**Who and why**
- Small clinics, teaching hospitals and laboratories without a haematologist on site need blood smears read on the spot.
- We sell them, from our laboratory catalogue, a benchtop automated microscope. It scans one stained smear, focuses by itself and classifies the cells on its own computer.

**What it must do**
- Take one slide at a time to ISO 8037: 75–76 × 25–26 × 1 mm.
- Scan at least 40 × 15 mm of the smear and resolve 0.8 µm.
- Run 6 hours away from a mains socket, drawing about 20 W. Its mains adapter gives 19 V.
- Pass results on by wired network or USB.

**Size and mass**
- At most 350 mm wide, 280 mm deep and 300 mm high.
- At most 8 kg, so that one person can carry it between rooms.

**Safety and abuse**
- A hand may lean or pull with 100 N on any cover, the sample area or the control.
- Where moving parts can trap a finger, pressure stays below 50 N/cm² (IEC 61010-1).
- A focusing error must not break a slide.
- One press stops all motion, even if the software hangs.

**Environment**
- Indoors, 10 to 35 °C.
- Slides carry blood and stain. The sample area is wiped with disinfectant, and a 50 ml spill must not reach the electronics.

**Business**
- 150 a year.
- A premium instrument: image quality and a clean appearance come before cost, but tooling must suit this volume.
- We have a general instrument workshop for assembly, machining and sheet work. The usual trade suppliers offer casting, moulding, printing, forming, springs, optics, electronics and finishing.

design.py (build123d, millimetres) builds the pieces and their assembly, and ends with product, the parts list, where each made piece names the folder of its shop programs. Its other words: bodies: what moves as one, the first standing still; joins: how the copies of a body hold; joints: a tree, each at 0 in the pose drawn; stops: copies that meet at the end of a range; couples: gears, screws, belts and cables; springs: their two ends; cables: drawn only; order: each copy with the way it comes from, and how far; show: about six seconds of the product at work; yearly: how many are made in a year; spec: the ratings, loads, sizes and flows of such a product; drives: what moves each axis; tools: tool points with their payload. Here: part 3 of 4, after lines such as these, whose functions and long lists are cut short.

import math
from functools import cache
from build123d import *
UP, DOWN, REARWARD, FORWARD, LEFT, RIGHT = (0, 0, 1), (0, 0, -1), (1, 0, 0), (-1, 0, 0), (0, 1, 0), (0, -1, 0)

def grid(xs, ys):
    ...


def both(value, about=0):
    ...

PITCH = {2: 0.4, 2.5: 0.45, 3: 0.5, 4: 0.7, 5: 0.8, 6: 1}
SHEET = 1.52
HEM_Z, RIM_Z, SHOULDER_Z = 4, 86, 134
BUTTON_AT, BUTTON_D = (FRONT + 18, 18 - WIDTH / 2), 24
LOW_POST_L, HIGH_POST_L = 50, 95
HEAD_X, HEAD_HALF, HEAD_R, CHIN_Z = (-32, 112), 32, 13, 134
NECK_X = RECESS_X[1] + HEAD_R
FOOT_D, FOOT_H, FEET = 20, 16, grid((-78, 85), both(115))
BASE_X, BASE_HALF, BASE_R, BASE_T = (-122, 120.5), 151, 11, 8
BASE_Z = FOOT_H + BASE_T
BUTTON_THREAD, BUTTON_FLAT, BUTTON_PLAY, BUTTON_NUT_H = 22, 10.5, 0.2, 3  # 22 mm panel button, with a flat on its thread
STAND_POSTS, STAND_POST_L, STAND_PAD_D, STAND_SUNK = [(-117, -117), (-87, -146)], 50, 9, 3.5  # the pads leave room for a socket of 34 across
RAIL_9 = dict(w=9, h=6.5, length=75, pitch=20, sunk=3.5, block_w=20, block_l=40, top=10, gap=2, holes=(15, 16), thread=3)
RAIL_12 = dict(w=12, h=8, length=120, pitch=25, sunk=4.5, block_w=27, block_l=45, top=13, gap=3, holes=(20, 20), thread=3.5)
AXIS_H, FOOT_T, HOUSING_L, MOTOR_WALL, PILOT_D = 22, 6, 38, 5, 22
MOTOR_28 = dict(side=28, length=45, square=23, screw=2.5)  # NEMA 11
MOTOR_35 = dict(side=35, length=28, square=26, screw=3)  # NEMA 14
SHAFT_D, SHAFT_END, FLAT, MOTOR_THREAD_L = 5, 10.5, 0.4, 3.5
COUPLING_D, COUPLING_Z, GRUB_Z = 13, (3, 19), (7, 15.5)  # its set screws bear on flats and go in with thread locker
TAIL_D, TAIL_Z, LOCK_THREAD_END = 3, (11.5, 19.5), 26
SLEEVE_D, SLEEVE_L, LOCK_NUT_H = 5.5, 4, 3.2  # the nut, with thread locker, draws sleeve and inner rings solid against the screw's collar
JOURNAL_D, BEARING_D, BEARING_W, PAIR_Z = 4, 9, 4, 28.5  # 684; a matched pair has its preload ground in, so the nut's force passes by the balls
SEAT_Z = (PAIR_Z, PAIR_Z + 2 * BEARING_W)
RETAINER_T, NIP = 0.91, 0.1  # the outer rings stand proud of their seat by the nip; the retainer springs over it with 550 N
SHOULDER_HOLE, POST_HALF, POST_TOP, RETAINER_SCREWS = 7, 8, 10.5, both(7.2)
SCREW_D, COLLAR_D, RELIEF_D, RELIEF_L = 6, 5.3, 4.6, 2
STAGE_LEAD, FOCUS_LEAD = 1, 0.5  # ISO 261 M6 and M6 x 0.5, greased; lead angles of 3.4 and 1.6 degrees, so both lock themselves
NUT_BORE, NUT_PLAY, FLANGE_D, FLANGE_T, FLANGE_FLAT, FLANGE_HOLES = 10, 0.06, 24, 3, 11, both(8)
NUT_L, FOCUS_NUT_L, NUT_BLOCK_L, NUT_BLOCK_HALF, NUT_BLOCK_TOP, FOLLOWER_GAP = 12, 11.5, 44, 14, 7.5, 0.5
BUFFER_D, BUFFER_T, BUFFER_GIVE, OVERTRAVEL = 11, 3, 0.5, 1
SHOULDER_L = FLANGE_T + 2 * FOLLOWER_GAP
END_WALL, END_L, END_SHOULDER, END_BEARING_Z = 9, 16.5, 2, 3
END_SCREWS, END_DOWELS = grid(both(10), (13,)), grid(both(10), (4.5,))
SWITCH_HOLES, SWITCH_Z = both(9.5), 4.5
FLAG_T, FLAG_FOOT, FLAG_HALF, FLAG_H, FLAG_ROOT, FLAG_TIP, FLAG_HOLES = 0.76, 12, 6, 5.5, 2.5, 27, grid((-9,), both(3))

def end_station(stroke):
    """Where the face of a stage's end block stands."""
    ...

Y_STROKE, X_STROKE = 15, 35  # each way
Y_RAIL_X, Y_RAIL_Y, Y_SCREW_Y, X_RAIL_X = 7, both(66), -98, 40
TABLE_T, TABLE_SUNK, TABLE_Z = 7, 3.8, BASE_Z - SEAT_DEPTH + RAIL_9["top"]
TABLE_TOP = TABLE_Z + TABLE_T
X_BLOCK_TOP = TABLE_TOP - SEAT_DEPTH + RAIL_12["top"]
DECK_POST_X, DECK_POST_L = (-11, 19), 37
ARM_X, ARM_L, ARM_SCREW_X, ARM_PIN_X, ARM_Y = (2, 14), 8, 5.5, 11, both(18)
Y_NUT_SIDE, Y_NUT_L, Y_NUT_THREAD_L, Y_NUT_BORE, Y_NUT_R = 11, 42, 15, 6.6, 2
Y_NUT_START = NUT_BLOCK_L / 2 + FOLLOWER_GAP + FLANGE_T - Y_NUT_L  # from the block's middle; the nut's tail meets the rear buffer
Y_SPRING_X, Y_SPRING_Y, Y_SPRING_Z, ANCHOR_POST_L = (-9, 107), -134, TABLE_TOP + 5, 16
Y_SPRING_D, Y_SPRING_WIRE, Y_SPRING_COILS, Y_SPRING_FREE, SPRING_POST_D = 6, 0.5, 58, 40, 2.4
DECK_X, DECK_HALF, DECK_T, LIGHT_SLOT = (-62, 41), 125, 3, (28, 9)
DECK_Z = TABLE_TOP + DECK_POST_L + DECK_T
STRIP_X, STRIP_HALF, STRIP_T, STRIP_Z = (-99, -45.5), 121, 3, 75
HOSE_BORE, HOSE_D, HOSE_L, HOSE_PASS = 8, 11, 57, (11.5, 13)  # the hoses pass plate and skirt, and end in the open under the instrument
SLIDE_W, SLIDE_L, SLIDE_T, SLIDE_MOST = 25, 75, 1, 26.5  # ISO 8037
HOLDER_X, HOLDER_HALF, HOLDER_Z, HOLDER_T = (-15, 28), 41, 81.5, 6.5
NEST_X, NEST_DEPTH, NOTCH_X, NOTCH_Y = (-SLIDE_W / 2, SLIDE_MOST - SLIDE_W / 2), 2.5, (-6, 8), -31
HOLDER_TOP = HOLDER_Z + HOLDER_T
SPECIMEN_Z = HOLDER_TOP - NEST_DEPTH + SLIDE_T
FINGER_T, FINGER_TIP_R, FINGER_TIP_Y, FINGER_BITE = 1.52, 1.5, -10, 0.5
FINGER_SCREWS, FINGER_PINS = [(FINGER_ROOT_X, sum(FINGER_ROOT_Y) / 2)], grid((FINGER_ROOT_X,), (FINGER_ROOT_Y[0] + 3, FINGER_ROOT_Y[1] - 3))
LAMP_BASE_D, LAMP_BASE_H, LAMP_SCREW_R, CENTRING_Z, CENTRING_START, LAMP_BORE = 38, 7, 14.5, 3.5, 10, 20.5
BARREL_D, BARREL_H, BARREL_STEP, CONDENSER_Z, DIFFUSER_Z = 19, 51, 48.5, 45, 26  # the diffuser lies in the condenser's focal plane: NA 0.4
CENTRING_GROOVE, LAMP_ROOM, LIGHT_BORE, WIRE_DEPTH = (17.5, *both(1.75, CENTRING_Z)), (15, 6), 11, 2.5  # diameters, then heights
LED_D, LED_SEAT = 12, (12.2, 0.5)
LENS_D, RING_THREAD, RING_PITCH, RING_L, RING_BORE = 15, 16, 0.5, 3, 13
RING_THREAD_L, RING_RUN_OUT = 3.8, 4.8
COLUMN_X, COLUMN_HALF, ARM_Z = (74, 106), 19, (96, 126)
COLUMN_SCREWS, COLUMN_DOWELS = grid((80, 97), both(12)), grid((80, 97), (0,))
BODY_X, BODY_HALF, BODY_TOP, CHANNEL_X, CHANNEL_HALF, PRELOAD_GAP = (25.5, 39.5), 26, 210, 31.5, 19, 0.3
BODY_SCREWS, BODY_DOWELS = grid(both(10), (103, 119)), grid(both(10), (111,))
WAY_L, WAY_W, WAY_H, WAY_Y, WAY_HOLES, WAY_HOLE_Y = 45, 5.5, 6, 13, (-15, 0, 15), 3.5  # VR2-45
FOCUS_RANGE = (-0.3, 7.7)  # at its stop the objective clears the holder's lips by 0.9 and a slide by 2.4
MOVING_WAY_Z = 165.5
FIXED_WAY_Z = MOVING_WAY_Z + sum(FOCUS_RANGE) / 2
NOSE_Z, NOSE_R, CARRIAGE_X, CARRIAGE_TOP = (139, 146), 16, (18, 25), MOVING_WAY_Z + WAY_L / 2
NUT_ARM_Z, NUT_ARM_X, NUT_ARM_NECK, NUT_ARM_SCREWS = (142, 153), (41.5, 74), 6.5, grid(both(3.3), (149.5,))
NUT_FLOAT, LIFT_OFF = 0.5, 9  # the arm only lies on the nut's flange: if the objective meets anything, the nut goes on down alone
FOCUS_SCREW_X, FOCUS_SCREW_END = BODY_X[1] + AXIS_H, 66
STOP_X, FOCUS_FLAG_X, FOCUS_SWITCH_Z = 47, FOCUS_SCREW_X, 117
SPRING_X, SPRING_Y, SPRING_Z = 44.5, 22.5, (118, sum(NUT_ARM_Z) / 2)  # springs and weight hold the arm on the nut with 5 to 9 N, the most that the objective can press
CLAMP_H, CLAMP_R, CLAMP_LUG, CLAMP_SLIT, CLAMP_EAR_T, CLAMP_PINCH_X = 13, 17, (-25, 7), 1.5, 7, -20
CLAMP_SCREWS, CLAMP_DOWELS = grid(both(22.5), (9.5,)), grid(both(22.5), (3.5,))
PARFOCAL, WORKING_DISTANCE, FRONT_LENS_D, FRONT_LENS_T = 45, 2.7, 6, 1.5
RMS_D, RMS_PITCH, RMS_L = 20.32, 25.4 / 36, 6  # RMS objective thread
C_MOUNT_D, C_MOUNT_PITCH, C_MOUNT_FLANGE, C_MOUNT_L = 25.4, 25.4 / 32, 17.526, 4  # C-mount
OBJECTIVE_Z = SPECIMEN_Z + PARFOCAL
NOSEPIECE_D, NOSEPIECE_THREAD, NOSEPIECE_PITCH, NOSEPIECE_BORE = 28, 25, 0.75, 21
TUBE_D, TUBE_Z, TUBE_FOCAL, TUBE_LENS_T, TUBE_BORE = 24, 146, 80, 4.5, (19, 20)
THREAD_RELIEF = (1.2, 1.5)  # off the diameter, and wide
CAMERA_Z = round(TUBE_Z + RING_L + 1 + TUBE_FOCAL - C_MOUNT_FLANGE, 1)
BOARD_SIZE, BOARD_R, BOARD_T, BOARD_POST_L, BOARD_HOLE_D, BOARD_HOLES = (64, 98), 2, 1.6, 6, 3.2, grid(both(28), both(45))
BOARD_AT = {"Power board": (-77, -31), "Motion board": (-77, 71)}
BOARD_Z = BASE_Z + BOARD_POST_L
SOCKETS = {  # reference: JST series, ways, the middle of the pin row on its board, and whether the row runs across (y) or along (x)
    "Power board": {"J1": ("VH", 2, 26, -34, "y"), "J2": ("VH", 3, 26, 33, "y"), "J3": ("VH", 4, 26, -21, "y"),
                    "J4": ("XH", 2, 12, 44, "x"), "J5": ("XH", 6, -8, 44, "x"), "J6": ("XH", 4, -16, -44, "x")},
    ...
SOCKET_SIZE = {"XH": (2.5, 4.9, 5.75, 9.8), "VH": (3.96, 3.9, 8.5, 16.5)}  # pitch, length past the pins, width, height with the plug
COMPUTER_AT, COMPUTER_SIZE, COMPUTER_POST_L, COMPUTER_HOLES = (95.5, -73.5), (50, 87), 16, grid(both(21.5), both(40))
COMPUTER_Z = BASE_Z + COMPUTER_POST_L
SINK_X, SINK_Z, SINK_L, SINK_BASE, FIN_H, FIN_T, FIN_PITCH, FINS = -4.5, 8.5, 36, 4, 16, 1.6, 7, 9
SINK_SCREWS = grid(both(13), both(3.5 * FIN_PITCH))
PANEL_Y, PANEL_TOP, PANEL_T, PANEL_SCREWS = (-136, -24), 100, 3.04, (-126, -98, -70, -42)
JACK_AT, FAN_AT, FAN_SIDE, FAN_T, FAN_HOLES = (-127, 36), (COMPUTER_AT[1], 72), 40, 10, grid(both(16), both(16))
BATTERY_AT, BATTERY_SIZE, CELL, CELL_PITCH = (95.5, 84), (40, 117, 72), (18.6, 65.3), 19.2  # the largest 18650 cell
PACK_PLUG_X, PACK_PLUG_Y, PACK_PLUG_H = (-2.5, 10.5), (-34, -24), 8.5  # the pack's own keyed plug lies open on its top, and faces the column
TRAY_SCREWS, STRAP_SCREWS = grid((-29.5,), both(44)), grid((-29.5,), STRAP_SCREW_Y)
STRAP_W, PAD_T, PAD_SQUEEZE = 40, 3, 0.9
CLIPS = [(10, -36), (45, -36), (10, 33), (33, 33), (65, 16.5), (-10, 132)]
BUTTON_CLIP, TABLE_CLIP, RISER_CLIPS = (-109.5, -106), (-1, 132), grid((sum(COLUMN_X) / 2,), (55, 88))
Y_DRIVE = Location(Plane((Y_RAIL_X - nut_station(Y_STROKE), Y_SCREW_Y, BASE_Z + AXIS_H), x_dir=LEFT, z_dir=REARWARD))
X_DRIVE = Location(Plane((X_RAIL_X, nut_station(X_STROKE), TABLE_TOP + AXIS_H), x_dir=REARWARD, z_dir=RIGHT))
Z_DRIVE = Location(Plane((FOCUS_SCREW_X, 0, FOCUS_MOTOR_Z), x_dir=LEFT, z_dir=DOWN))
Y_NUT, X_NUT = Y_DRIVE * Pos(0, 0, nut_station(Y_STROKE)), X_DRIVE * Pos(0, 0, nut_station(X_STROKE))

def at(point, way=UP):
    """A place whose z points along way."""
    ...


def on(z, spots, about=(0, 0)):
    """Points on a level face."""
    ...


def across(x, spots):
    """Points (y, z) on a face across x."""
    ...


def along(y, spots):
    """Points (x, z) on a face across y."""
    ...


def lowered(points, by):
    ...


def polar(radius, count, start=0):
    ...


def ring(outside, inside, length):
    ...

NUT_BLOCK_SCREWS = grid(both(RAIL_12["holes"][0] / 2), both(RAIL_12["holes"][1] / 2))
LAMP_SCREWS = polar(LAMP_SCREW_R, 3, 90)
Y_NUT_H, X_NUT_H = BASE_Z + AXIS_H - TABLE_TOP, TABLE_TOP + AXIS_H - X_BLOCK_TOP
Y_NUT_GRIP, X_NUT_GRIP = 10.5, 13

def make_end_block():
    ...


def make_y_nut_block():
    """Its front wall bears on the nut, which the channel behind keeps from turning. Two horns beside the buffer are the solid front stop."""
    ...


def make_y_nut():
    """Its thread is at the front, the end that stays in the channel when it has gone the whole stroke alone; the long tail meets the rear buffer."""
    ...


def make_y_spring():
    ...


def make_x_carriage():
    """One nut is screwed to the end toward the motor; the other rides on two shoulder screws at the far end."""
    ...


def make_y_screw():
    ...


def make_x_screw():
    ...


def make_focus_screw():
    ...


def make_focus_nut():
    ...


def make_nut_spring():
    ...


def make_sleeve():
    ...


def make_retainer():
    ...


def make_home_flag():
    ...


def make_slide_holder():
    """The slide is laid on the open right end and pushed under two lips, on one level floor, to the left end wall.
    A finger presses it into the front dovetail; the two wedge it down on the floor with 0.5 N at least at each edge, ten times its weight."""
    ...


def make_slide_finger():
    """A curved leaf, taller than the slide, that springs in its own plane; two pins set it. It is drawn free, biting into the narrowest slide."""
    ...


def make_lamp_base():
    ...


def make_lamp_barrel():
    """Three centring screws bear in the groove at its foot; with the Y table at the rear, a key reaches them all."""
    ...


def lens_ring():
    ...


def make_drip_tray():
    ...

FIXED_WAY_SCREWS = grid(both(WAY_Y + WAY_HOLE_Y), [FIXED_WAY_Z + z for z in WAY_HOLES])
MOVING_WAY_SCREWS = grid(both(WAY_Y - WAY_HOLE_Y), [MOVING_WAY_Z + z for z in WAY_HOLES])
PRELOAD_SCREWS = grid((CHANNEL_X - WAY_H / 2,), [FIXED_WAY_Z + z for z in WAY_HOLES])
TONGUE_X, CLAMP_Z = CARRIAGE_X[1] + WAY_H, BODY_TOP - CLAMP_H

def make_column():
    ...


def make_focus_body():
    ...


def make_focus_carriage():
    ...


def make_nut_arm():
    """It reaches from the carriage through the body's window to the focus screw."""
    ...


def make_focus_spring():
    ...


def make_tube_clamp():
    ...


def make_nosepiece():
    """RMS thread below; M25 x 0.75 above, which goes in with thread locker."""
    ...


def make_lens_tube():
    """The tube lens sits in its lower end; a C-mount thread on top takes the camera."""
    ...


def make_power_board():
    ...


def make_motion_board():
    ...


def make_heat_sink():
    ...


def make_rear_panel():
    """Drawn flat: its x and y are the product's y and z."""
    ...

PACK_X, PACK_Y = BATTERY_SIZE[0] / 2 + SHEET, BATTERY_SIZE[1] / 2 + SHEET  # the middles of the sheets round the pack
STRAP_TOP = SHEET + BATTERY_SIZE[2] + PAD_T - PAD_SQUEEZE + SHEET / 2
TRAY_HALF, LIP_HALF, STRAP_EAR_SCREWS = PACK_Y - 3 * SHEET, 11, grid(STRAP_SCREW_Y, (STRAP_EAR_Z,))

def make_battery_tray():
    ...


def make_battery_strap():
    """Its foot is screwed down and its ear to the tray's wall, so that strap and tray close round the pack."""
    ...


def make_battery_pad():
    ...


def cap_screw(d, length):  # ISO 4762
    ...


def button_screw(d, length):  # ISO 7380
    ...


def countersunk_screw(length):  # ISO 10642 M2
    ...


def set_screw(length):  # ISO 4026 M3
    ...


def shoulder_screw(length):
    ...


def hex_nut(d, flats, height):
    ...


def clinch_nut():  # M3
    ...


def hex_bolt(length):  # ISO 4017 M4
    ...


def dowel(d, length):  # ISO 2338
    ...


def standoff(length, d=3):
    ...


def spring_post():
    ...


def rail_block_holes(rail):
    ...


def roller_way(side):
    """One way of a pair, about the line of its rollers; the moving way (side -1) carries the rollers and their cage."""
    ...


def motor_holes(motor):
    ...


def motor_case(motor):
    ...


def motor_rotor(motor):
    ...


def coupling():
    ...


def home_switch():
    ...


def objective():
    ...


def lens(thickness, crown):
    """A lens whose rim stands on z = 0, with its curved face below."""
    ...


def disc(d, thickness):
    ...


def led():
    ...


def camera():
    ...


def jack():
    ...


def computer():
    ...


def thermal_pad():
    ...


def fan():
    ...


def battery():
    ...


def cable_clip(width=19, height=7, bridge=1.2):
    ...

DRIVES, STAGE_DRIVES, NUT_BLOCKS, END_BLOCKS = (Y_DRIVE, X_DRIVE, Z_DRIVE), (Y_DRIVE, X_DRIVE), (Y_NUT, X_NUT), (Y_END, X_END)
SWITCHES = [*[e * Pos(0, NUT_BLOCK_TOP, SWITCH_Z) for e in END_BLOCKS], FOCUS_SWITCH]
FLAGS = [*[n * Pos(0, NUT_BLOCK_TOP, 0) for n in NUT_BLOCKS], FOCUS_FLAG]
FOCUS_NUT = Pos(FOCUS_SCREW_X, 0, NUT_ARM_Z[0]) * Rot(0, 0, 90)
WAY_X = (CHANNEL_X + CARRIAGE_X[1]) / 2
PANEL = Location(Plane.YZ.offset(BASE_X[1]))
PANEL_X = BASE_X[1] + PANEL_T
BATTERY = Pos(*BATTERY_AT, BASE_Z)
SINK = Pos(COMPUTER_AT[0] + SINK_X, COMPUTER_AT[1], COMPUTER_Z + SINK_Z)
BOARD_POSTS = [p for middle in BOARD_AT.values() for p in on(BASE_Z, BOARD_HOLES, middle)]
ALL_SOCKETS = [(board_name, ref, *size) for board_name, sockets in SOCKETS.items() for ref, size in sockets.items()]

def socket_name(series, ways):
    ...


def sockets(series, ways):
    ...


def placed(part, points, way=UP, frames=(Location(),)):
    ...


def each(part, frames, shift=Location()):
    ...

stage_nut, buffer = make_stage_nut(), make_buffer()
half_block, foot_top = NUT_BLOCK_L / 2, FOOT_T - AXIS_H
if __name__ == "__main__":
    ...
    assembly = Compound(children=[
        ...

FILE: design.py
        *placed(cap_screw(2.5, 8), on(MOTOR_WALL, motor_holes(MOTOR_28)), UP, STAGE_DRIVES),  # Stage motor screw
        Z_DRIVE * motor_case(MOTOR_35),  # Focus motor-1
        Z_DRIVE * motor_rotor(MOTOR_35),  # Focus rotor-1
        *placed(cap_screw(3, 8), on(MOTOR_WALL, motor_holes(MOTOR_35)), UP, [Z_DRIVE]),  # Focus motor screw
        *each(coupling(), DRIVES),  # Coupling
        *placed(set_screw(4), [(0, d / 2 - FLAT + 4, z) for d, z in zip((SHAFT_D, TAIL_D), GRUB_Z)], LEFT, DRIVES),  # Coupling screw
        Y_DRIVE * make_y_screw(),  # Y screw-1
        X_DRIVE * make_x_screw(),  # X screw-1
        Z_DRIVE * make_focus_screw(),  # Focus screw-1
        *each(ring(BEARING_D, 5.9, 2 * BEARING_W), DRIVES, Pos(0, 0, PAIR_Z)),  # Outer ring pair
        *each(ring(5.6, JOURNAL_D, 2 * BEARING_W), DRIVES, Pos(0, 0, PAIR_Z)),  # Inner ring pair
        *each(ring(BEARING_D, 5.9, BEARING_W), END_BLOCKS, Pos(0, 0, END_BEARING_Z)),  # Outer ring
        *each(ring(5.6, JOURNAL_D, BEARING_W), END_BLOCKS, Pos(0, 0, END_BEARING_Z)),  # Inner ring
        *each(make_retainer(), DRIVES, Pos(0, 0, SEAT_Z[0] - RETAINER_T)),  # Retainer
        *placed(cap_screw(2.5, 8), on(SEAT_Z[0] - RETAINER_T, grid((0,), RETAINER_SCREWS)), DOWN, DRIVES),  # Retainer screw
        *each(make_sleeve(), DRIVES, Pos(0, 0, SEAT_Z[0] - SLEEVE_L)),  # Sleeve
        *each(hex_nut(4, 7, LOCK_NUT_H), DRIVES, Pos(0, 0, SEAT_Z[0] - SLEEVE_L - LOCK_NUT_H)),  # Lock nut
        *each(buffer, DRIVES, Pos(0, 0, HOUSING_L)) + each(buffer, END_BLOCKS, Pos(0, 0, -BUFFER_T)),  # Buffer
        *each(make_end_block(), END_BLOCKS),  # End block
        *placed(cap_screw(3, 12), along(foot_top, END_SCREWS), LEFT, END_BLOCKS),  # End block screw
        *placed(dowel(3, 10), along(-AXIS_H - 5.5, END_DOWELS), LEFT, END_BLOCKS),  # End block dowel
        Y_NUT * make_y_nut_block(),  # Y nut block-1
        X_NUT * make_x_carriage(),  # X carriage-1
        *placed(cap_screw(3, 16), along(Y_NUT_GRIP - Y_NUT_H, NUT_BLOCK_SCREWS), LEFT, [Y_NUT]),  # Nut block screw
        *placed(cap_screw(3, 16), along(X_NUT_GRIP - X_NUT_H, NUT_BLOCK_SCREWS), LEFT, [X_NUT]),  # Nut block screw
        Y_NUT * Pos(0, 0, Y_NUT_START) * make_y_nut(),  # Y nut-1
        at((Y_SPRING_X[0] + SPRING_POST_D / 2, Y_SPRING_Y, Y_SPRING_Z), REARWARD) * make_y_spring(),  # Y spring-1
        Pos(Y_SPRING_X[1], Y_SPRING_Y, BASE_Z) * standoff(ANCHOR_POST_L),  # Anchor post-1
        *[X_NUT * p * stage_nut for p in (Pos(0, 0, -half_block), Pos(0, 0, half_block + FOLLOWER_GAP) * Rot(180, 0, 0))],  # Stage nut
        X_NUT * Pos(0, 0, NUT_L - half_block) * make_nut_spring(),  # Nut spring-1
        *placed(shoulder_screw(SHOULDER_L), on(half_block, grid(FLANGE_HOLES, (0,))), UP, [X_NUT]),  # Shoulder screw
        *placed(cap_screw(2.5, 8), on(-half_block - FLANGE_T, grid(FLANGE_HOLES, (0,))), DOWN, [X_NUT]),  # Nut screw

        *each(home_switch(), SWITCHES),  # Home switch
        *placed(cap_screw(2, 6), along(3, grid(SWITCH_HOLES, (0,))), LEFT, SWITCHES),  # Switch screw
        *each(make_home_flag(), FLAGS),  # Home flag
        *placed(cap_screw(2, 4), along(FLAG_T, FLAG_HOLES), LEFT, FLAGS),  # Flag screw

        Pos(0, 0, HOLDER_TOP) * make_slide_holder(),  # Slide holder-1
        *placed(dowel(2.5, 10), on(HOLDER_Z - 6.5, grid((X_RAIL_X + ARM_PIN_X,), ARM_Y))),  # Holder pin
        *placed(button_screw(3, 12), on(HOLDER_TOP, grid((X_RAIL_X + ARM_SCREW_X,), ARM_Y))),  # Holder screw
        *placed(dowel(2.5, 6), on(HOLDER_Z, FINGER_PINS)),  # Finger pin
        Pos(0, 0, HOLDER_TOP - NEST_DEPTH) * make_slide_finger(),  # Slide finger-1
        *placed(countersunk_screw(5), on(HOLDER_TOP - NEST_DEPTH + FINGER_T, FINGER_SCREWS)),  # Finger screw
        Pos(0, 0, SPECIMEN_Z - SLIDE_T / 2) * Box(SLIDE_W, SLIDE_L, SLIDE_T),  # Slide-1

        Pos(0, 0, BASE_Z - LED_SEAT[1]) * led(),  # LED-1
        Pos(0, 0, BASE_Z) * make_lamp_base(),  # Lamp base-1
        *placed(cap_screw(3, 10), on(BASE_Z + LAMP_BASE_H - 3.2, LAMP_SCREWS)),  # Lamp screw
        Pos(0, 0, BASE_Z) * make_lamp_barrel(),  # Lamp barrel-1
        *[at((x, y, BASE_Z + CENTRING_Z), (x, y, 0)) * set_screw(10) for x, y in polar(CENTRING_GROOVE[0] / 2 + 10, 3, CENTRING_START)],  # Centring screw
        Pos(0, 0, BASE_Z + DIFFUSER_Z) * disc(12.7, 1.5),  # Diffuser-1
        Pos(0, 0, BASE_Z + CONDENSER_Z) * lens(BARREL_H - RING_L - CONDENSER_Z, 4),  # Condenser-1
        Pos(0, 0, BASE_Z + BARREL_H - RING_L) * lens_ring(),  # Lens ring-1
        Pos(0, 0, BASE_Z + BARREL_STEP) * make_drip_tray(),  # Drip tray-1

        Location() * make_column(),  # Column-1
        *placed(cap_screw(5, 20), on(FOOT_H, COLUMN_SCREWS), DOWN),  # Column screw
        *placed(dowel(4, 12), on(BASE_Z - 6.5, COLUMN_DOWELS)) + placed(dowel(4, 12), across(BODY_X[1] + 6.5, BODY_DOWELS), FORWARD),  # Column dowel
        Location() * make_focus_body(),  # Focus body-1
        *placed(cap_screw(4, 12), across(CHANNEL_X + 4.2, BODY_SCREWS), FORWARD),  # Body screw
        *each(roller_way(1), [Pos(WAY_X, 0, FIXED_WAY_Z) * Rot(turn, 0, 0) for turn in (0, 180)], Pos(0, WAY_Y, 0)),  # Fixed way
        *each(roller_way(-1), [Pos(WAY_X, 0, MOVING_WAY_Z) * Rot(turn, 0, 0) for turn in (0, 180)], Pos(0, WAY_Y, 0)),  # Moving way
        *placed(cap_screw(3, 10), across(BODY_X[1] - 3.2, FIXED_WAY_SCREWS), REARWARD),  # Fixed way screw
        *placed(cap_screw(3, 12), across(CARRIAGE_X[0], MOVING_WAY_SCREWS), FORWARD),  # Moving way screw
        *placed(set_screw(6), along(-CHANNEL_HALF - 6, PRELOAD_SCREWS), RIGHT),  # Preload screw
        Location() * make_focus_carriage(),  # Focus carriage-1
        Location() * make_nut_arm(),  # Nut arm-1
        *placed(cap_screw(3, 20), across(CARRIAGE_X[0], NUT_ARM_SCREWS), FORWARD),  # Nut arm screw
        FOCUS_NUT * make_focus_nut(),  # Focus nut-1
        *placed(shoulder_screw(FLANGE_T + LIFT_OFF), on(0, grid(FLANGE_HOLES, (0,))), DOWN, [FOCUS_NUT]),  # Guide screw
        *placed(spring_post(), across(BODY_X[1], grid(both(SPRING_Y), SPRING_Z[:1])), REARWARD),  # Spring post
        *[at((SPRING_X, y, SPRING_Z[1]), (0, y, 0)) * spring_post() for y in both(COLUMN_HALF)],  # Spring post
        *placed(spring_post(), along(Y_SPRING_Y, zip(Y_SPRING_X, (TABLE_TOP, BASE_Z + ANCHOR_POST_L)))),  # Spring post
        *placed(make_focus_spring(), on(SPRING_Z[0] + SPRING_POST_D / 2, grid((SPRING_X,), both(SPRING_Y)))),  # Focus spring
        Pos(STOP_X, 0, NUT_ARM_Z[0] + FOCUS_RANGE[0] - 2.8) * hex_bolt(20),  # Stop screw-1
        Pos(STOP_X, 0, ARM_Z[1]) * hex_nut(4, 7, 3.2),  # Stop nut-1
        Pos(0, 0, OBJECTIVE_Z) * make_nosepiece(),  # Nosepiece-1
        Pos(0, 0, OBJECTIVE_Z) * objective(),  # Objective-1
        Pos(0, 0, SPECIMEN_Z + WORKING_DISTANCE) * disc(FRONT_LENS_D, FRONT_LENS_T),  # Front lens-1
        Pos(0, 0, CLAMP_Z) * make_tube_clamp(),  # Tube clamp-1
        *placed(dowel(3, 10), across(BODY_X[0] + 6, CLAMP_DOWELS), FORWARD, [Pos(0, 0, CLAMP_Z)]),  # Clamp dowel
        *placed(cap_screw(3, 12), across(BODY_X[0] - CLAMP_EAR_T, CLAMP_SCREWS), FORWARD, [Pos(0, 0, CLAMP_Z)]),  # Clamp screw
        at((CLAMP_PINCH_X, -CLAMP_LUG[1], CLAMP_Z + CLAMP_H / 2), RIGHT) * cap_screw(3, 14),  # Pinch screw-1
        Pos(0, 0, TUBE_Z) * make_lens_tube(),  # Lens tube-1
        Pos(0, 0, TUBE_Z + RING_L) * lens(TUBE_LENS_T, 0.5),  # Tube lens-1
        at((0, 0, TUBE_Z + RING_L), DOWN) * lens_ring(),  # Lens ring-2
        Pos(0, 0, CAMERA_Z) * camera(),  # Camera-1

        *placed(standoff(BOARD_POST_L), BOARD_POSTS),  # Board post
        Pos(*BOARD_AT["Power board"], BOARD_Z) * make_power_board(),  # Power board-1
        Pos(*BOARD_AT["Motion board"], BOARD_Z) * make_motion_board(),  # Motion board-1
        *placed(cap_screw(3, 6), lowered(BOARD_POSTS, -BOARD_POST_L - BOARD_T) + on(COMPUTER_Z + BOARD_T, COMPUTER_HOLES, COMPUTER_AT)),  # Board screw
        *sockets("VH", 2),  # Socket VH 2
        *sockets("VH", 3),  # Socket VH 3
        *sockets("VH", 4),  # Socket VH 4
        *sockets("XH", 2),  # Socket XH 2
        *sockets("XH", 3),  # Socket XH 3
        *sockets("XH", 4),  # Socket XH 4
        *sockets("XH", 5),  # Socket XH 5
        *sockets("XH", 6),  # Socket XH 6
        *placed(standoff(COMPUTER_POST_L), on(BASE_Z, COMPUTER_HOLES, COMPUTER_AT)),  # Computer post
        Pos(*COMPUTER_AT, COMPUTER_Z) * computer(),  # Computer-1
        SINK * thermal_pad(),  # Thermal pad-1
        SINK * make_heat_sink(),  # Heat sink-1
        *placed(cap_screw(2.5, 8), on(SINK_BASE, SINK_SCREWS), UP, [SINK]),  # Sink screw
        PANEL * make_rear_panel(),  # Rear panel-1
        *placed(button_screw(3, 8), on(PANEL_T, grid(PANEL_SCREWS, (BASE_Z - BASE_T / 2,))) + on(PANEL_T, FAN_HOLES, FAN_AT), UP, [PANEL]),  # Panel screw
        PANEL * Pos(*FAN_AT) * fan(),  # Fan-1
        PANEL * Pos(*JACK_AT, PANEL_T) * jack(),  # Supply socket-1
        PANEL * Pos(*JACK_AT, -4) * Rot(0, 0, 30) * hex_nut(8, 13, 4),  # Socket nut-1
        BATTERY * make_battery_tray(),  # Battery tray-1
        BATTERY * Pos(0, 0, SHEET) * battery(),  # Battery-1
        BATTERY * make_battery_strap(),  # Battery strap-1
        BATTERY * Pos(0, 0, STRAP_TOP - SHEET / 2 - PAD_T) * make_battery_pad(),  # Battery pad-1
        *placed(button_screw(3, 8), on(SHEET, TRAY_SCREWS) + on(2 * SHEET, STRAP_SCREWS), UP, [BATTERY]),  # Battery screw
        *placed(clinch_nut(), across(PACK_X + SHEET / 2, STRAP_EAR_SCREWS), REARWARD, [BATTERY]),  # Clinch nut
        *placed(button_screw(3, 5), across(PACK_X - 1.5 * SHEET, STRAP_EAR_SCREWS), FORWARD, [BATTERY]),  # Strap screw
        *placed(cable_clip(), on(BASE_Z, CLIPS)),  # Cable clip
        *each(cable_clip(), [Pos(*BUTTON_CLIP, BASE_Z) * Rot(0, 0, 90), Pos(*TABLE_CLIP, TABLE_TOP)]),  # Cable clip
        *each(cable_clip(25, 4, 0.6), [Location(Plane(p, x_dir=UP, z_dir=LEFT)) for p in along(COLUMN_HALF, RISER_CLIPS)]),  # Riser clip
    ])


# ---------------------------------------------------------------- product

def copies(name, count, group=0):
    """The names of count copies; group picks a later set of as many."""
    return [f"{name}-{group * count + k + 1}" for k in range(count)]


def made(material, finish, **more):
    return {"material": material, "finish": finish, **more}


def bought(name, finish, grams=None, **more):
    return {"bought": name, "finish": finish, **({"grams": grams} if grams else {}), **more}


def thread(male, d, pitch, start, end):
    return {"male": male, "d": d, "pitch": pitch, "from": list(start), "to": list(end)}


def tapped_holes(points, d, depth, way=DOWN):
    return [thread(False, d, PITCH[d], p, Vector(p) + Vector(way) * depth) for p in points]


def z_thread(male, d, pitch, start, end):
    return thread(male, d, pitch, (0, 0, start), (0, 0, end))


def screw_threads(lead, end):
    return [z_thread(True, SCREW_D, lead, HOUSING_L + RELIEF_L, end), z_thread(True, JOURNAL_D, PITCH[4], TAIL_Z[1], LOCK_THREAD_END)]


def post(length, grams, d=3):
    threads = [z_thread(True, d, PITCH[d], 0, -6), z_thread(False, d, PITCH[d], length, length - min(length - 1, 2 * d + 1))]
    return bought(f"hexagon standoff M{d} x {length}, male and female", "brass", grams, threads=threads)


def put(names, way=UP, travel=40, **more):
    return {"put": [names] if isinstance(names, str) else names, "from": [round(v, 4) for v in way], "travel": travel, **more}


def world(frame, way):
    return tuple((frame * Pos(*way)).position - frame.position)


def cable(d, finish, *corners, body="frame", radius=None):
    """A cable along straight runs, with a bend of three diameters or more at each corner."""
    points, radius = [Vector(p) for p in corners], radius or 3.2 * d
    ways = [(b - a).normalized() for a, b in zip(points, points[1:])]
    through = [(points[0], ways[0])]
    for corner, before, after in zip(points[1:], ways, ways[1:]):
        reach = radius * math.tan(math.radians(before.get_angle(after)) / 2)
        through += [(corner - before * reach, before), (corner + after * reach, after)]
    through.append((points[-1], ways[-1]))
    through = [(p, w) for k, (p, w) in enumerate(through) if not k or (p - through[k - 1][0]).length > 0.3]
    return {"d": d, "finish": finish, "through": [[body, [round(v, 2) for v in p], [round(v, 3) for v in w]] for p, w in through]}


def leads(d, *corners):
    """A plus and a minus lead, side by side."""
    return [cable(d, finish, *[(x + 0.3 * d * side, y + 0.55 * d * side, z) for x, y, z in corners]) for side, finish in ((-1, "red plastic"), (1, "black plastic"))]


def plug(board_name, ref):
    """Where the wires leave a board's plug."""
    series, _, x, y, _ = SOCKETS[board_name][ref]
    return BOARD_AT[board_name][0] + x, BOARD_AT[board_name][1] + y, BOARD_Z + BOARD_T + SOCKET_SIZE[series][3]


def to_lane(board_name, ref, lane, height=56):
    """Up from a plug, over the board's rear edge and down into a lane that runs to the rear under the Y table."""
    x, y, z = plug(board_name, ref)
    return (x, y, z), (x, y, height), (LANE_X, lane, height), (LANE_X, lane, LANE_Z)


def pack_lead(k, d, finish):
    """Lead k of the battery's three stays on the plate until it is behind the stage, lies in the gap between column and tray, and rises in the column's clips."""
    x, y, z = plug("Power board", "J2")
    y, height, lane, floor = y + 2 * (k - 1), 57 - 1.6 * k, 25 + 2 * k, BASE_Z + 1.6 + 1.8 * k
    riser, top = BATTERY_AT[0] + sum(PACK_PLUG_X) / 2 - 2 * (k - 1), BASE_Z + SHEET + BATTERY_SIZE[2] + PACK_PLUG_H / 2
    return cable(d, finish, (x, y, z), (x, y, height), (LANE_X, lane, height), (LANE_X, lane, LANE_Z), (GATE_X[0], lane, LANE_Z), (GATE_X[1], RISER_Y, floor),
                 (riser, RISER_Y, floor), (riser, RISER_Y, top), (riser, BATTERY_AT[1] + PACK_PLUG_Y[0], top))


def computer_lead(side, d, finish):
    """One of the computer's two leads, from an outer pin of its plug."""
    (x, y, z), (_, _, height), *lane = to_lane("Power board", "J3", -39, 59)
    pin, onward = y + 1.5 * SOCKET_SIZE["VH"][0] * side, [*lane, (72, -39, LANE_Z), (84, -38.5, 35), (COMPUTER_AT[0] - 3, -38.5, 35)]
    return cable(d, finish, (x, pin, z), (x, pin, height), *[(u + 0.3 * d * side, v + 0.55 * d * side, w) for u, v, w in onward])


def to_column(ref, lane, height, floor, riser):
    """From the motion board along a lane, past the battery's leads and up into the column's clips."""
    return *to_lane("Motion board", ref, lane, height), (GATE_X[0], lane, LANE_Z), (GATE_X[1], RISER_Y + 3, floor), (riser, RISER_Y + 3, floor), (riser, RISER_Y, 47)


def jumper(d, ref, other, height):
    (x, y, z), (u, v, w) = plug("Power board", ref), plug("Motion board", other)
    return cable(d, "grey plastic", (x, y, z), (x, y, height), (u, v, height), (u, v, w), radius=min(3.2 * d, (v - y) / 2))


def rolling(ref, y, finish, *onward):
    """A flat cable from the motion board through a rolling loop of R10 to the Y table."""
    low, high = BASE_Z + 1.1, TABLE_TOP + 5.2
    x, v, z = plug("Motion board", ref)
    fixed = cable(1, finish, (x, v, z), (x, v, 50), (LANE_X, v, 50), (LANE_X, y, 50), (LANE_X, y, low), (5, y, low), radius=3.5)
    loop = [["frame", [LOOP_X, y, low], list(REARWARD)], ["Y table", [LOOP_X, y, high], list(FORWARD)]]
    moving = cable(1, finish, (5, y, high), *onward, body="Y table", radius=4)
    return {**fixed, "through": fixed["through"] + loop + moving["through"]}


LANE_X, LANE_Z, LOOP_X, GATE_X, RISER_Y = -40, BASE_Z + 2.7, 22, (42, 56), COLUMN_HALF + 2
BASE_CLIPS, MOVING_CLIP = copies("Cable clip", len(CLIPS) + 1), f"Cable clip-{len(CLIPS) + 2}"
ALUMINIUM, SHEET_ALUMINIUM, STAINLESS = "aluminium 6061-T6", "aluminium 5052-H32", "stainless steel 304"
WHITE, CLEAR_ANODISED, BLACK_ANODISED, BLACK = "#ecebe0 paint", "aluminium", "black anodised", "black plastic"
STEPPER_28 = "stepper motor NEMA 11, 28 x 45, 200 steps, 0.67 A, 0.1 N m, shaft 5 cut to 10.5"
STEPPER_35 = "stepper motor NEMA 14, 35 x 28, 400 steps, 0.4 A, 0.1 N m, shaft 5 cut to 10.5"
BUTTON = "anti-vandal push button 22 mm, momentary, with blue ring lamp 5 V"
OBJECTIVE = "plan achromat objective 40x, NA 0.6, working distance 2.7, infinity, RMS"
BEARING_PAIR = "matched pair of ball bearings 684 ZZ, back to back, P5, preloaded 10 N, 4 x 9 x 8"
ROLLER_WAY = "crossed-roller guide VR2-45"

MADE = {
    "Top shell": made("ABS V0", WHITE), "Head cover": made("ABS V0", WHITE), "Chin": made("PA12", WHITE), "Lower skirt": made("ABS", "#ecebe0 plastic"),
    "Deck": made(ALUMINIUM, "#d3d6c6 paint"), "Black strip": made("acrylic", "#0c0c0e plastic"), "Slot shield": made("PET", "#0c0c0e plastic"),
    "Strip carrier": made(SHEET_ALUMINIUM, CLEAR_ANODISED), "Dust collar": made("felt", "dark grey felt"), "Spill tray": made("PA12", "black paint"), "Deck window": made("PET", "clear"),
    "Base plate": made(ALUMINIUM, CLEAR_ANODISED), "Y table": made(ALUMINIUM, CLEAR_ANODISED), "Column": made(ALUMINIUM, CLEAR_ANODISED),
    "Stage housing": made(ALUMINIUM, CLEAR_ANODISED), "Focus housing": made(ALUMINIUM, CLEAR_ANODISED), "End block": made(ALUMINIUM, CLEAR_ANODISED),
    "Y nut block": made(ALUMINIUM, CLEAR_ANODISED), "X carriage": made(ALUMINIUM, BLACK_ANODISED),
    "Y screw": made(STAINLESS, "stainless steel", threads=screw_threads(STAGE_LEAD, end_station(Y_STROKE) - RELIEF_L)),
    "X screw": made(STAINLESS, "stainless steel", threads=screw_threads(STAGE_LEAD, end_station(X_STROKE) - RELIEF_L)),
    "Focus screw": made(STAINLESS, "stainless steel", threads=screw_threads(FOCUS_LEAD, FOCUS_SCREW_END)),
    "Stage nut": made("acetal (POM)", "white plastic", threads=[z_thread(False, SCREW_D, STAGE_LEAD, -FLANGE_T, NUT_L)]),
    "Focus nut": made("phosphor bronze", "bronze", threads=[z_thread(False, SCREW_D, FOCUS_LEAD, -FLANGE_T, FOCUS_NUT_L)]),
    "Nut spring": made("spring steel", "steel"), "Focus spring": made("spring steel", "steel"),
    "Sleeve": made("stainless steel 303", "stainless steel"), "Retainer": made("stainless spring steel 301", "stainless steel"), "Buffer": made("rubber NBR", "black rubber"),
    "Home flag": made(STAINLESS, "stainless steel"),
    "Slide holder": made(ALUMINIUM, BLACK_ANODISED), "Slide finger": made("stainless spring steel 301", "stainless steel", flexible=True),
    "Lamp base": made(ALUMINIUM, BLACK_ANODISED), "Drip tray": made("PA12", "grey plastic"),
    "Lamp barrel": made(ALUMINIUM, BLACK_ANODISED, threads=[z_thread(False, RING_THREAD, RING_PITCH, BARREL_H, BARREL_H - RING_THREAD_L)]),
    "Focus body": made(ALUMINIUM, BLACK_ANODISED), "Nut arm": made(ALUMINIUM, BLACK_ANODISED), "Tube clamp": made(ALUMINIUM, BLACK_ANODISED),
    "Focus carriage": made(ALUMINIUM, BLACK_ANODISED, threads=[z_thread(False, NOSEPIECE_THREAD, NOSEPIECE_PITCH, *NOSE_Z)]),
    "Nosepiece": made(ALUMINIUM, BLACK_ANODISED, threads=[z_thread(False, RMS_D, RMS_PITCH, 0, RMS_L), z_thread(True, NOSEPIECE_THREAD, NOSEPIECE_PITCH, 9, 14)]),
    "Lens tube": made(ALUMINIUM, BLACK_ANODISED, threads=[z_thread(False, RING_THREAD, RING_PITCH, 0, RING_THREAD_L), z_thread(True, C_MOUNT_D, C_MOUNT_PITCH, CAMERA_Z - TUBE_Z + THREAD_RELIEF[1], CAMERA_Z - TUBE_Z + C_MOUNT_L)]),
    "Power board": made("FR4", "green plastic"), "Motion board": made("FR4", "green plastic"), "Heat sink": made("aluminium 6063-T6", BLACK_ANODISED),
    "Rear panel": made(SHEET_ALUMINIUM, CLEAR_ANODISED), "Battery tray": made(SHEET_ALUMINIUM, CLEAR_ANODISED), "Battery strap": made(SHEET_ALUMINIUM, CLEAR_ANODISED),
    "Battery pad": made("foam", "dark grey foam"), "Button stand": made("PA12", "#ecebe0 plastic"), "Y spring": made("spring steel", "steel"),
    "Y nut": made("acetal (POM)", "white plastic", threads=[z_thread(False, SCREW_D, STAGE_LEAD, 0, Y_NUT_THREAD_L)]),
}
STANDARD = {
    "ISO4762 M2x4": ["Flag screw"], "ISO4762 M2x6": ["Switch screw"], "ISO4762 M2.5x8": ["Stage motor screw", "Retainer screw", "Nut screw", "Sink screw"],
    "ISO4762 M3x6": ["Table screw", "Board screw"], "ISO4762 M3x8": ["Head screw", "Carrier screw", "Y rail screw", "X rail screw", "Focus motor screw"],
    "ISO4762 M3x10": ["Lamp screw", "Fixed way screw", "Stand screw"], "ISO4762 M3x12": ["Chin screw", "Housing screw", "End block screw", "Moving way screw", "Clamp screw"],
    "ISO4762 M3x14": ["Pinch screw"], "ISO4762 M3x16": ["Nut block screw"], "ISO4762 M3x20": ["Nut arm screw"], "ISO4762 M4x12": ["Body screw"], "ISO4762 M5x20": ["Column screw"],
    "ISO7380 M3x8": ["Deck screw", "Panel screw", "Battery screw", "Skirt screw"], "ISO7380 M3x12": ["Holder screw"], "ISO7380 M4x16": ["Shell screw"], "ISO10642 M2x5": ["Finger screw"],
    "ISO7380 M3x5": ["Strap screw"], "CLINCH M3": ["Clinch nut"],
    "ISO4026 M3x4": ["Coupling screw"], "ISO4026 M3x6": ["Preload screw"], "ISO4026 M3x10": ["Centring screw"], "ISO4017 M4x20": ["Stop screw"],
    "ISO4032 M4": ["Stop nut", "Lock nut"], "ISO4035 M8x1": ["Socket nut"], "INSERT M4x8": ["Shell insert"], "INSERT M3x6": ["Cover insert"],
    "ISO2338 2.5x6": ["Finger pin"], "ISO2338 2.5x10": ["Holder pin"], "ISO2338 3x10": ["Housing dowel", "End block dowel", "Datum pin", "Clamp dowel"], "ISO2338 4x12": ["Column dowel"],
    "BEARING 684": ["Outer ring", "Inner ring"], "JACK 5.5x2.1": ["Supply socket"],
}
UNITS = {
    "Foot": bought("damping foot 20 x 16 with M4 stud", "black rubber", 10, material="rubber", threads=[z_thread(True, 4, 0.7, 0, 7)]),
    "Button body": bought(BUTTON, "#3f7fc4 plastic", 22, threads=[z_thread(True, BUTTON_THREAD, 1, 0, -16)]), "Button cap": bought(BUTTON, "#6c6e70 paint", 5),
    "Button nut": bought("panel nut M22 x 1", "steel", 4, threads=[z_thread(False, BUTTON_THREAD, 1, 0, 3)]),
    "Y rail": bought("miniature ball rail MGN9H, 75 long", "stainless steel", 29),
    "Y block": bought("miniature ball rail MGN9H, 75 long", "stainless steel", 26, threads=tapped_holes(on(RAIL_9["top"], rail_block_holes(RAIL_9)), 3, RAIL_9["thread"])),
    "X rail": bought("miniature ball rail MGN12H, 120 long", "stainless steel", 78),
    "X block": bought("miniature ball rail MGN12H, 120 long", "stainless steel", 54, threads=tapped_holes(on(RAIL_12["top"], rail_block_holes(RAIL_12)), 3, RAIL_12["thread"])),
    "Fixed way": bought(ROLLER_WAY, "steel", 10, threads=tapped_holes(across(CHANNEL_X - WAY_X, grid((WAY_HOLE_Y,), WAY_HOLES)), 3, WAY_H, FORWARD)),
    "Moving way": bought(ROLLER_WAY, "steel", 11, threads=tapped_holes(across(TONGUE_X - WAY_X, grid((-WAY_HOLE_Y,), WAY_HOLES)), 3, WAY_H, FORWARD)),
    "Stage motor": bought(STEPPER_28, "#26272a paint", 135, threads=tapped_holes(on(0, motor_holes(MOTOR_28)), 2.5, MOTOR_THREAD_L)), "Stage rotor": bought(STEPPER_28, "steel", 45),
    "Focus motor": bought(STEPPER_35, "#26272a paint", 110, threads=tapped_holes(on(0, motor_holes(MOTOR_35)), 3, MOTOR_THREAD_L)), "Focus rotor": bought(STEPPER_35, "steel", 25),
    "Coupling": bought("beam coupling 13 x 16, bores 5 and 3", "aluminium", 5, threads=[thread(False, 3, 0.5, (0, COUPLING_D / 2, z), (0, d / 2, z)) for d, z in zip((SHAFT_D, TAIL_D), GRUB_Z)]),
    "Shoulder screw": bought("shoulder screw 3 x 4, M2", "stainless steel", 0.6, threads=[z_thread(True, 2, PITCH[2], 0, -4)]),
    "Guide screw": bought("shoulder screw 3 x 12, M2", "stainless steel", 1, threads=[z_thread(True, 2, PITCH[2], 0, -4)]),
    "Lens ring": bought("threaded retaining ring for lens cells, M16 x 0.5", BLACK_ANODISED, 0.5, threads=[z_thread(True, RING_THREAD, RING_PITCH, 0, RING_L)]),
    "Outer ring pair": bought(BEARING_PAIR, "steel", 1.3), "Inner ring pair": bought(BEARING_PAIR, "steel", 0.7),
    "Home switch": bought("slotted optical switch, 6 mm slot, 5 to 24 V, NPN, with lead", BLACK, 3),
    "Deck post": post(DECK_POST_L, 8), "Board post": post(BOARD_POST_L, 1.3), "Computer post": post(COMPUTER_POST_L, 3.3),
    "Low post": post(LOW_POST_L, 17, 4), "High post": post(HIGH_POST_L, 33, 4), "Button post": post(STAND_POST_L, 11), "Anchor post": post(ANCHOR_POST_L, 3.3),
    "Drain hose": bought(f"silicone hose {HOSE_BORE} x {HOSE_D}, {HOSE_L} long", "white plastic", 3, material="silicone"),
    "Spring post": bought("spring anchor post M3", "steel", 0.7, threads=[z_thread(True, 3, 0.5, 0, -5)]),
    "Slide": bought("microscope slide 75 x 25 x 1 with a stained smear", "clear", 5, material="glass", prop=True),
    "LED": bought("white LED 3 V 0.2 W on a 12 mm aluminium board", "white plastic", 1),
    "Diffuser": bought("ground glass diffuser 12.7 x 1.5", "clear", 0.5, material="glass"),
    "Condenser": bought("aspheric condenser lens 15 mm, f 13.5", "clear", 2, material="glass"),
    "Tube lens": bought("achromatic lens 15 mm, f 80", "clear", 2, material="glass"),
    "Objective": bought(OBJECTIVE, "chrome", 95, threads=[z_thread(True, RMS_D, RMS_PITCH, 0, 4.5)]), "Front lens": bought(OBJECTIVE, "clear", 0.1, material="glass"),
    "Camera": bought("colour camera 29 x 29 x 30, 3.45 um pixels, C-mount, USB 3, 5 V 1.5 W", "#26272a paint", 40, threads=[z_thread(False, C_MOUNT_D, C_MOUNT_PITCH, 0, 6)]),
    "Computer": bought("embedded computer module on an 87 x 50 carrier, 5 V 10 W", "#1f5a3a plastic", 85, threads=tapped_holes(on(SINK_Z, SINK_SCREWS, (SINK_X, 0)), 2.5, 4.5)),
    "Thermal pad": bought("self-adhesive thermal pad 20 x 20 x 1", "#8fb4d8 plastic", 1, material="silicone"),
    "Fan": bought("fan 40 x 10, 5 V 0.5 W, with M3 inserts", BLACK, 15, threads=tapped_holes(on(0, FAN_HOLES), 3, FAN_T)),
    "Battery": bought("lithium-ion battery pack 4S3P 18650, 14.4 V 10.5 Ah, with protection board, 7 A fuse, 10k thermistor and plug", "#2a62b8 plastic", 620),
    "Cable clip": bought("self-adhesive nylon cable clip, 19 mm", "white plastic", 1), "Riser clip": bought("self-adhesive nylon flat cable clip, 25 mm", "white plastic", 1),
    **{socket_name(s, w): bought(f"JST {s} header with keyed plug, {w} ways", "white plastic", round(0.3 * w, 1)) for _, _, s, w, *_ in ALL_SOCKETS},
}


def drive_fixed(k):
    """What stands still in drive k: 0 is stage Y, 1 stage X, 2 the focus."""
    names = copies("Housing screw", 4, k) + copies("Housing dowel", 2, k) + copies("Retainer screw", 2, k) + copies("Switch screw", 2, k)
    names += [f"{name}-{k + 1}" for name in ("Outer ring pair", "Outer ring", "Retainer", "Buffer", "Home switch", "Stage housing", "Stage motor", "End block")]
    return names + copies("Stage motor screw", 4, k) + copies("End block screw", 2, k) + copies("End block dowel", 2, k) + [f"Buffer-{k + 4}"]


def drive_turning(k):
    names = copies("Coupling screw", 2, k) + [f"{name}-{k + 1}" for name in ("Inner ring pair", "Lock nut", "Coupling", "Sleeve")]
    return names + [SCREWS[k], ROTORS[k]] + [f"Inner ring-{k + 1}"] * (k < 2)


def drive_nuts(k):
    names = NUTS[k] + copies("Flag screw", 2, k) + copies("Nut block screw", 4, k) + [BLOCKS[k], f"Home flag-{k + 1}"]
    return names + (copies("Shoulder screw", 2) + copies("Nut screw", 2) + ["Nut spring-1"] if k else ["Spring post-5"])


def drive_dowels(k):
    return copies("Housing dowel", 2, k) + copies("End block dowel", 2, k) * (k < 2)


def drive_steps(k):
    """A drive is built aside, from its housing out."""
    out, back, top = (world(DRIVES[k], way) for way in (UP, DOWN, LEFT))
    one = lambda name, shift=1: f"{name}-{k + shift}"
    steps = [{"put": [HOUSINGS[k]]}, put([one("Outer ring pair"), one("Inner ring pair")], back), put(one("Retainer"), top),
             put(copies("Retainer screw", 2, k), back), put(one("Buffer"), out, 10), put(SCREWS[k], out), put(one("Sleeve"), back), put(one("Lock nut"), back),
             put(one("Coupling"), back), put([MOTORS[k], ROTORS[k]], back, 20), put(copies("Stage motor screw", 4, k) if k < 2 else copies("Focus motor screw", 4), out),
             put(copies("Coupling screw", 2, k), top, 15)]
    if k == 2:
        nuts = [{"put": ["Nut arm-1"]}, put("Focus nut-1", out, 15), put(copies("Guide screw", 2), out, 20), put("Spring post-3", RIGHT, 10), put("Spring post-4", LEFT, 10)]
        return [{"group": "focus nut", "steps": nuts}, {"group": "drive 2", "steps": steps + [put("@focus nut", out)]}]
    if k == 1:
        nuts = [{"put": [BLOCKS[k]]}, put(copies("Holder pin", 2)), put("Stage nut-1", back, 15), put(copies("Nut screw", 2), back, 15),
                put("Nut spring-1", out), put("Stage nut-2", out, 15), put(copies("Shoulder screw", 2), out, 15)]
    else:
        nuts = [{"put": [BLOCKS[k]]}, put("Y nut-1", out, 45)]
    steps += [put(f"@nuts {k}", out, 110), put(one("Buffer", 4), out, 15), put(one("End block"), out, 15), put([one("Outer ring"), one("Inner ring")], out, 15)]
    return [{"group": f"nuts {k}", "steps": nuts}, {"group": f"drive {k}", "steps": steps}]


def drive_fitting(k):
    """A stage's drive is lowered onto its dowels; the nut block, which finds its own place on the screw, is tightened last."""
    return [put(f"@drive {k}", UP, 60), put(copies("Housing screw", 4, k) + copies("End block screw", 2, k)),
            put(copies("Nut block screw", 4, k)), put(f"Home switch-{k + 1}"), put(copies("Switch screw", 2, k)), put(f"Home flag-{k + 1}"), put(copies("Flag screw", 2, k))]


def board_steps(name):
    own = [copy for copy, board_name in SOCKET_COPIES.items() if board_name == name]
    return {"group": name.lower(), "steps": [{"put": [f"{name}-1"]}, put(own, UP, 20)]}

def spin(k):
    return {"name": f"{AXES[k]} screw", "type": "hinge", "on": "Y table" if k == 1 else "frame", "moves": f"{AXES[k]} rotor", "at": list(DRIVES[k].position), "axis": list(world(DRIVES[k], UP))}


AXES, HOUSINGS, BLOCKS = ("stage Y", "stage X", "focus Z"), ("Stage housing-1", "Stage housing-2", "Focus housing-1"), ("Y nut block-1", "X carriage-1")
SCREWS, NUTS = ("Y screw-1", "X screw-1", "Focus screw-1"), (["Y nut-1"], copies("Stage nut", 2), ["Focus nut-1"])
MOTORS, ROTORS = ("Stage motor-1", "Stage motor-2", "Focus motor-1"), ("Stage rotor-1", "Stage rotor-2", "Focus rotor-1")
SOCKET_COPIES = {f"{socket_name(s, w)}-{sum(other[2:4] == (s, w) for other in ALL_SOCKETS[:k + 1])}": b for k, (b, _, s, w, *_) in enumerate(ALL_SOCKETS)}

# Supply rails:
#   19 V 4.7 A from the adapter, through the rear socket to power board J1 and its fuse; it feeds the charger (16.8 V, 2 A),
#     which ends the charge itself, charges only from 0 to 45 C, and reports over the link.
#   14.4 V from the battery's own fuse and plug, with its thermistor, to power board J2, fuse and gauge. Two diodes change over between the two.
#   12 V 3 A from the power board (J4) to the motion board (J1): three stepper drivers, lamp and home switches; 3.3 V is made there.
#     Late in a discharge this rail follows the battery down to 10 V.
#   5 V 3 A from the power board (J3) to the computer, which feeds the camera (USB 3) and the fan.
#     It takes the outer pins of four, so neither the adapter's plug nor the battery's can bridge them.
# Motors: Y on motion board J4, Z on J5, X on J6 (0.67 A a phase at most; the drivers bear 2 A).
# Home switches: Y on J7, Z on J8, X on J9. Lamp: J10, 60 mA. The computer commands the motion board by USB (J3).
# A press of the button (power board J6) trips a latch over the link (J5 to J2), which disables the drivers at once, and asks for shutdown; held down, it cuts both converters.
# The button's lead and those to the rear are laid in the plate's clips before the Y table goes on, and in the column's clips before the pack; the battery's is plugged in last.
# A watchdog on the motion board disables the drivers. The screws lock themselves, so there are no brakes.
CABLES = [
    *leads(1.8, *to_lane("Power board", "J1", -43, 59), (82, -43, LANE_Z), (82, JACK_AT[0], JACK_AT[1]), (PANEL_X - 13, *JACK_AT)),
    pack_lead(0, 1.8, "red plastic"), pack_lead(1, 1.8, "black plastic"), pack_lead(2, 1, "white plastic"),
    computer_lead(1, 1.8, "red plastic"), computer_lead(-1, 1.8, "black plastic"),
    jumper(2, "J4", "J1", 52), jumper(2, "J5", "J2", 52),
    cable(2.5, "black rubber", plug("Power board", "J6"), (-93, -75, 52), (-79, -82, 52), (-79, -82, 26), (BUTTON_CLIP[0], -92, 26),
          (BUTTON_CLIP[0], BUTTON_AT[1], 26), (*BUTTON_AT, RIM_Z - 32), radius=7.5),
    cable(2.5, "grey plastic", plug("Motion board", "J4"), (-50, 46, 56), (-105, -10, 56), (-105, -48, 56), (-114.5, -66, 46), (-114.5, Y_SCREW_Y + 20, 46)),
    cable(2, "grey plastic", plug("Motion board", "J7"), (-104, 85, 59), (-42, -5, 59), (-42, -5, 30), (-34, -20, 30.2), (-34, -119, 26), (66, -119, 26), (66, -119, 56.5), (66, Y_SCREW_Y, 56.5), (58.5, Y_SCREW_Y, 56.5)),
    cable(2.5, "grey plastic", *to_column("J5", 34, 56, 26, 82), (82, RISER_Y, 140), (94, 0, 180), (94, 0, 180 + 45), (85, 0, 225)),
    cable(2, "grey plastic", *to_column("J8", 38, 52, 28.5, 79), (79, RISER_Y, 102), (FOCUS_FLAG_X, 22, 102), (FOCUS_FLAG_X, 22, FOCUS_SWITCH_Z - 2.5)),
    rolling("J6", 135, "#d98a2b plastic", (-14, 135, TABLE_TOP + 5.2), (-14, 141.5, 61.5), (20, 141.5, 61.5)),
    rolling("J9", 128, "#d98a2b plastic", (-12, 128, TABLE_TOP + 5.2), (-12, 128, 54), (4, 128, 54), (4, 100, 40.2), (22, 100, 40.2), (22, 60, 40.2), (30, 60, 40.2), (30, 50, 38.8), (30, -50, 38.8), (30, -60, 40.2), (22, -60, 40.2), (22, -78, 40.2), (22, -78, 72), (40, -78, 72), (40, -71.5, 72)),
    *leads(1, plug("Motion board", "J10"), (-77, 115, 48), (-41, 12, 48), (-41, 12, BASE_Z + 1), (-28, 0, BASE_Z + 1), (-22, 0, BASE_Z - 1.6), (-7.5, 0, BASE_Z - 1.6), (-LED_D / 2, 0, BASE_Z - LED_SEAT[1])),
    cable(3, "black rubber", *to_lane("Motion board", "J3", -29), (62, -29, LANE_Z), (104, -23.5, LANE_Z), (104, -23.5, 62), (86.5, -34, 62), (86.5, -34, COMPUTER_Z + 9)),
    cable(3.5, "black rubber", (23, -6, 237), (31, -6, 237), (38, -23.5, 224), (92, -23.5, 205), (92, -23.5, 100), (104.5, -34, 75), (104.5, -34, COMPUTER_Z + 9)),
    *leads(1, (115.5, FAN_AT[0] - FAN_SIDE / 2, 80), (115.5, -113, 80), (95.5, -113, 66), (95.5, -113, COMPUTER_Z + 9)),
]

LOADING = {"stage Y": -Y_STROKE, "stage X": -5}  # where a slide is changed: it lies flat in the recess before it enters, with room to pinch its tail
HAND = 100  # newtons
HAND_LOADS = [("Black strip-1", DOWN, (sum(STRIP_X) / 2, 0, STRIP_Z)), ("Chin-1", UP, (HEAD_X[0] + HEAD_R, 0, CHIN_Z)), ("Head cover-1", LEFT, (NECK_X, -HEAD_HALF, BODY_TOP)),
              ("Deck-1", DOWN, (DECK_X[0] + 10, 0, DECK_Z)), ("Slide holder-1", DOWN, (HOLDER_X[0], 0, HOLDER_TOP)), ("Rear panel-1", FORWARD, (PANEL_X, FAN_AT[0], PANEL_TOP))]

product = {
    "name": "Automated blood analysis microscope",
    "yearly": 150,
    "pieces": {**{name: {"folder": name.lower().replace(" ", "_"), **piece} for name, piece in MADE.items()},
               **{name: {"bought": size} for size, names in STANDARD.items() for name in names}, **UNITS},
    "bodies": {
        "frame": ["Base plate-1"],
        "Y table": ["Y table-1", *copies("Y block", 2), *copies("Table screw", 8), "X rail-1", *copies("X rail screw", 5), *copies("Deck post", 6), "Deck-1", *copies("Deck screw", 4),
                    *copies("Datum pin", 2), "Slot shield-1", "Deck window-1", MOVING_CLIP, *drive_fixed(1), *drive_nuts(0)],
        "X carriage": ["X block-1", *drive_nuts(1), "Slide holder-1", *copies("Holder pin", 2), *copies("Holder screw", 2), "Slide finger-1", *copies("Finger pin", 2), "Finger screw-1", "Slide-1"],
        "focus carriage": ["Focus carriage-1", *copies("Moving way", 2), *copies("Moving way screw", 6), "Nut arm-1", *copies("Nut arm screw", 2), "Focus nut-1", *copies("Guide screw", 2),
                           *copies("Spring post", 2, 1), "Home flag-3", *copies("Flag screw", 2, 2), "Nosepiece-1", "Objective-1", "Front lens-1"],
        **{f"{AXES[k]} rotor": drive_turning(k) for k in range(3)},
    },
    "joins": [
        *[[name, "Top shell-1", "press"] for name in copies("Shell insert", 6) + copies("Cover insert", 4)], *[[name, "Chin-1", "press"] for name in copies("Cover insert", 2, 2)],  # knurled and set hot
        *[[name, seat, "press"] for k, seat in enumerate(("Base plate-1", "Y table-1", "Focus body-1")) for name in drive_dowels(k)],
        *[[name, seat, "press"] for k, seat in enumerate(("Base plate-1", "Column-1")) for name in copies("Column dowel", 2, k)],
        *[[name, seat, "press"] for pin, seat in (("Holder pin", "X carriage-1"), ("Finger pin", "Slide holder-1"), ("Datum pin", "Y table-1"), ("Clamp dowel", "Focus body-1")) for name in copies(pin, 2)],
        *[[f"Inner ring-{k + 1}", SCREWS[k], "glue"] for k in range(2)],  # retaining compound; the outer rings float in the end blocks
        *[[f"Buffer-{k + 1}", seat, "glue"] for k, seat in enumerate((*HOUSINGS, *copies("End block", 2)))],
        *[[name, "Base plate-1", "glue"] for name in BASE_CLIPS], [MOVING_CLIP, "Y table-1", "glue"], *[[name, "Column-1", "glue"] for name in copies("Riser clip", 2)],
        *[[name, "Battery tray-1", "press"] for name in copies("Clinch nut", 2)], *[[name, "Spill tray-1", "press"] for name in copies("Drain hose", 2)],
        *[[name, f"{board_name}-1", "solder"] for name, board_name in SOCKET_COPIES.items()],
        ["Black strip-1", "Spill tray-1", "glue"], ["Spill tray-1", "Strip carrier-1", "glue"], ["Deck window-1", "Deck-1", "glue"],
        ["Slot shield-1", "Deck-1", "glue"], ["Dust collar-1", "Chin-1", "glue"], ["Battery pad-1", "Battery strap-1", "glue"],  # elastic transfer tape
        ["LED-1", "Base plate-1", "glue"], ["Diffuser-1", "Lamp barrel-1", "glue"], ["Drip tray-1", "Lamp barrel-1", "glue"], ["Thermal pad-1", "Heat sink-1", "glue"],
        ["Lens tube-1", "Tube clamp-1", "clamp"],
        ["Nut arm-1", "Focus nut-1", "rests"],  # the nut hangs on the screw's thread, and the guide screws keep it from turning
        ["Slide-1", "Slide holder-1", "rests"],  # the finger also wedges it into the dovetail with 1.5 to 5 N
    ],
    "joints": [
        {"name": "stage Y", "type": "slide", "on": "frame", "moves": "Y table", "at": [Y_RAIL_X, 0, TABLE_Z], "axis": list(REARWARD), "range": both(Y_STROKE)},
        {"name": "stage X", "type": "slide", "on": "Y table", "moves": "X carriage", "at": [X_RAIL_X, 0, X_BLOCK_TOP], "axis": list(RIGHT), "range": both(X_STROKE)},
        {"name": "focus Z", "type": "slide", "on": "frame", "moves": "focus carriage", "at": [WAY_X, 0, MOVING_WAY_Z], "axis": list(UP), "range": FOCUS_RANGE},
        *[spin(k) for k in range(3)],
    ],
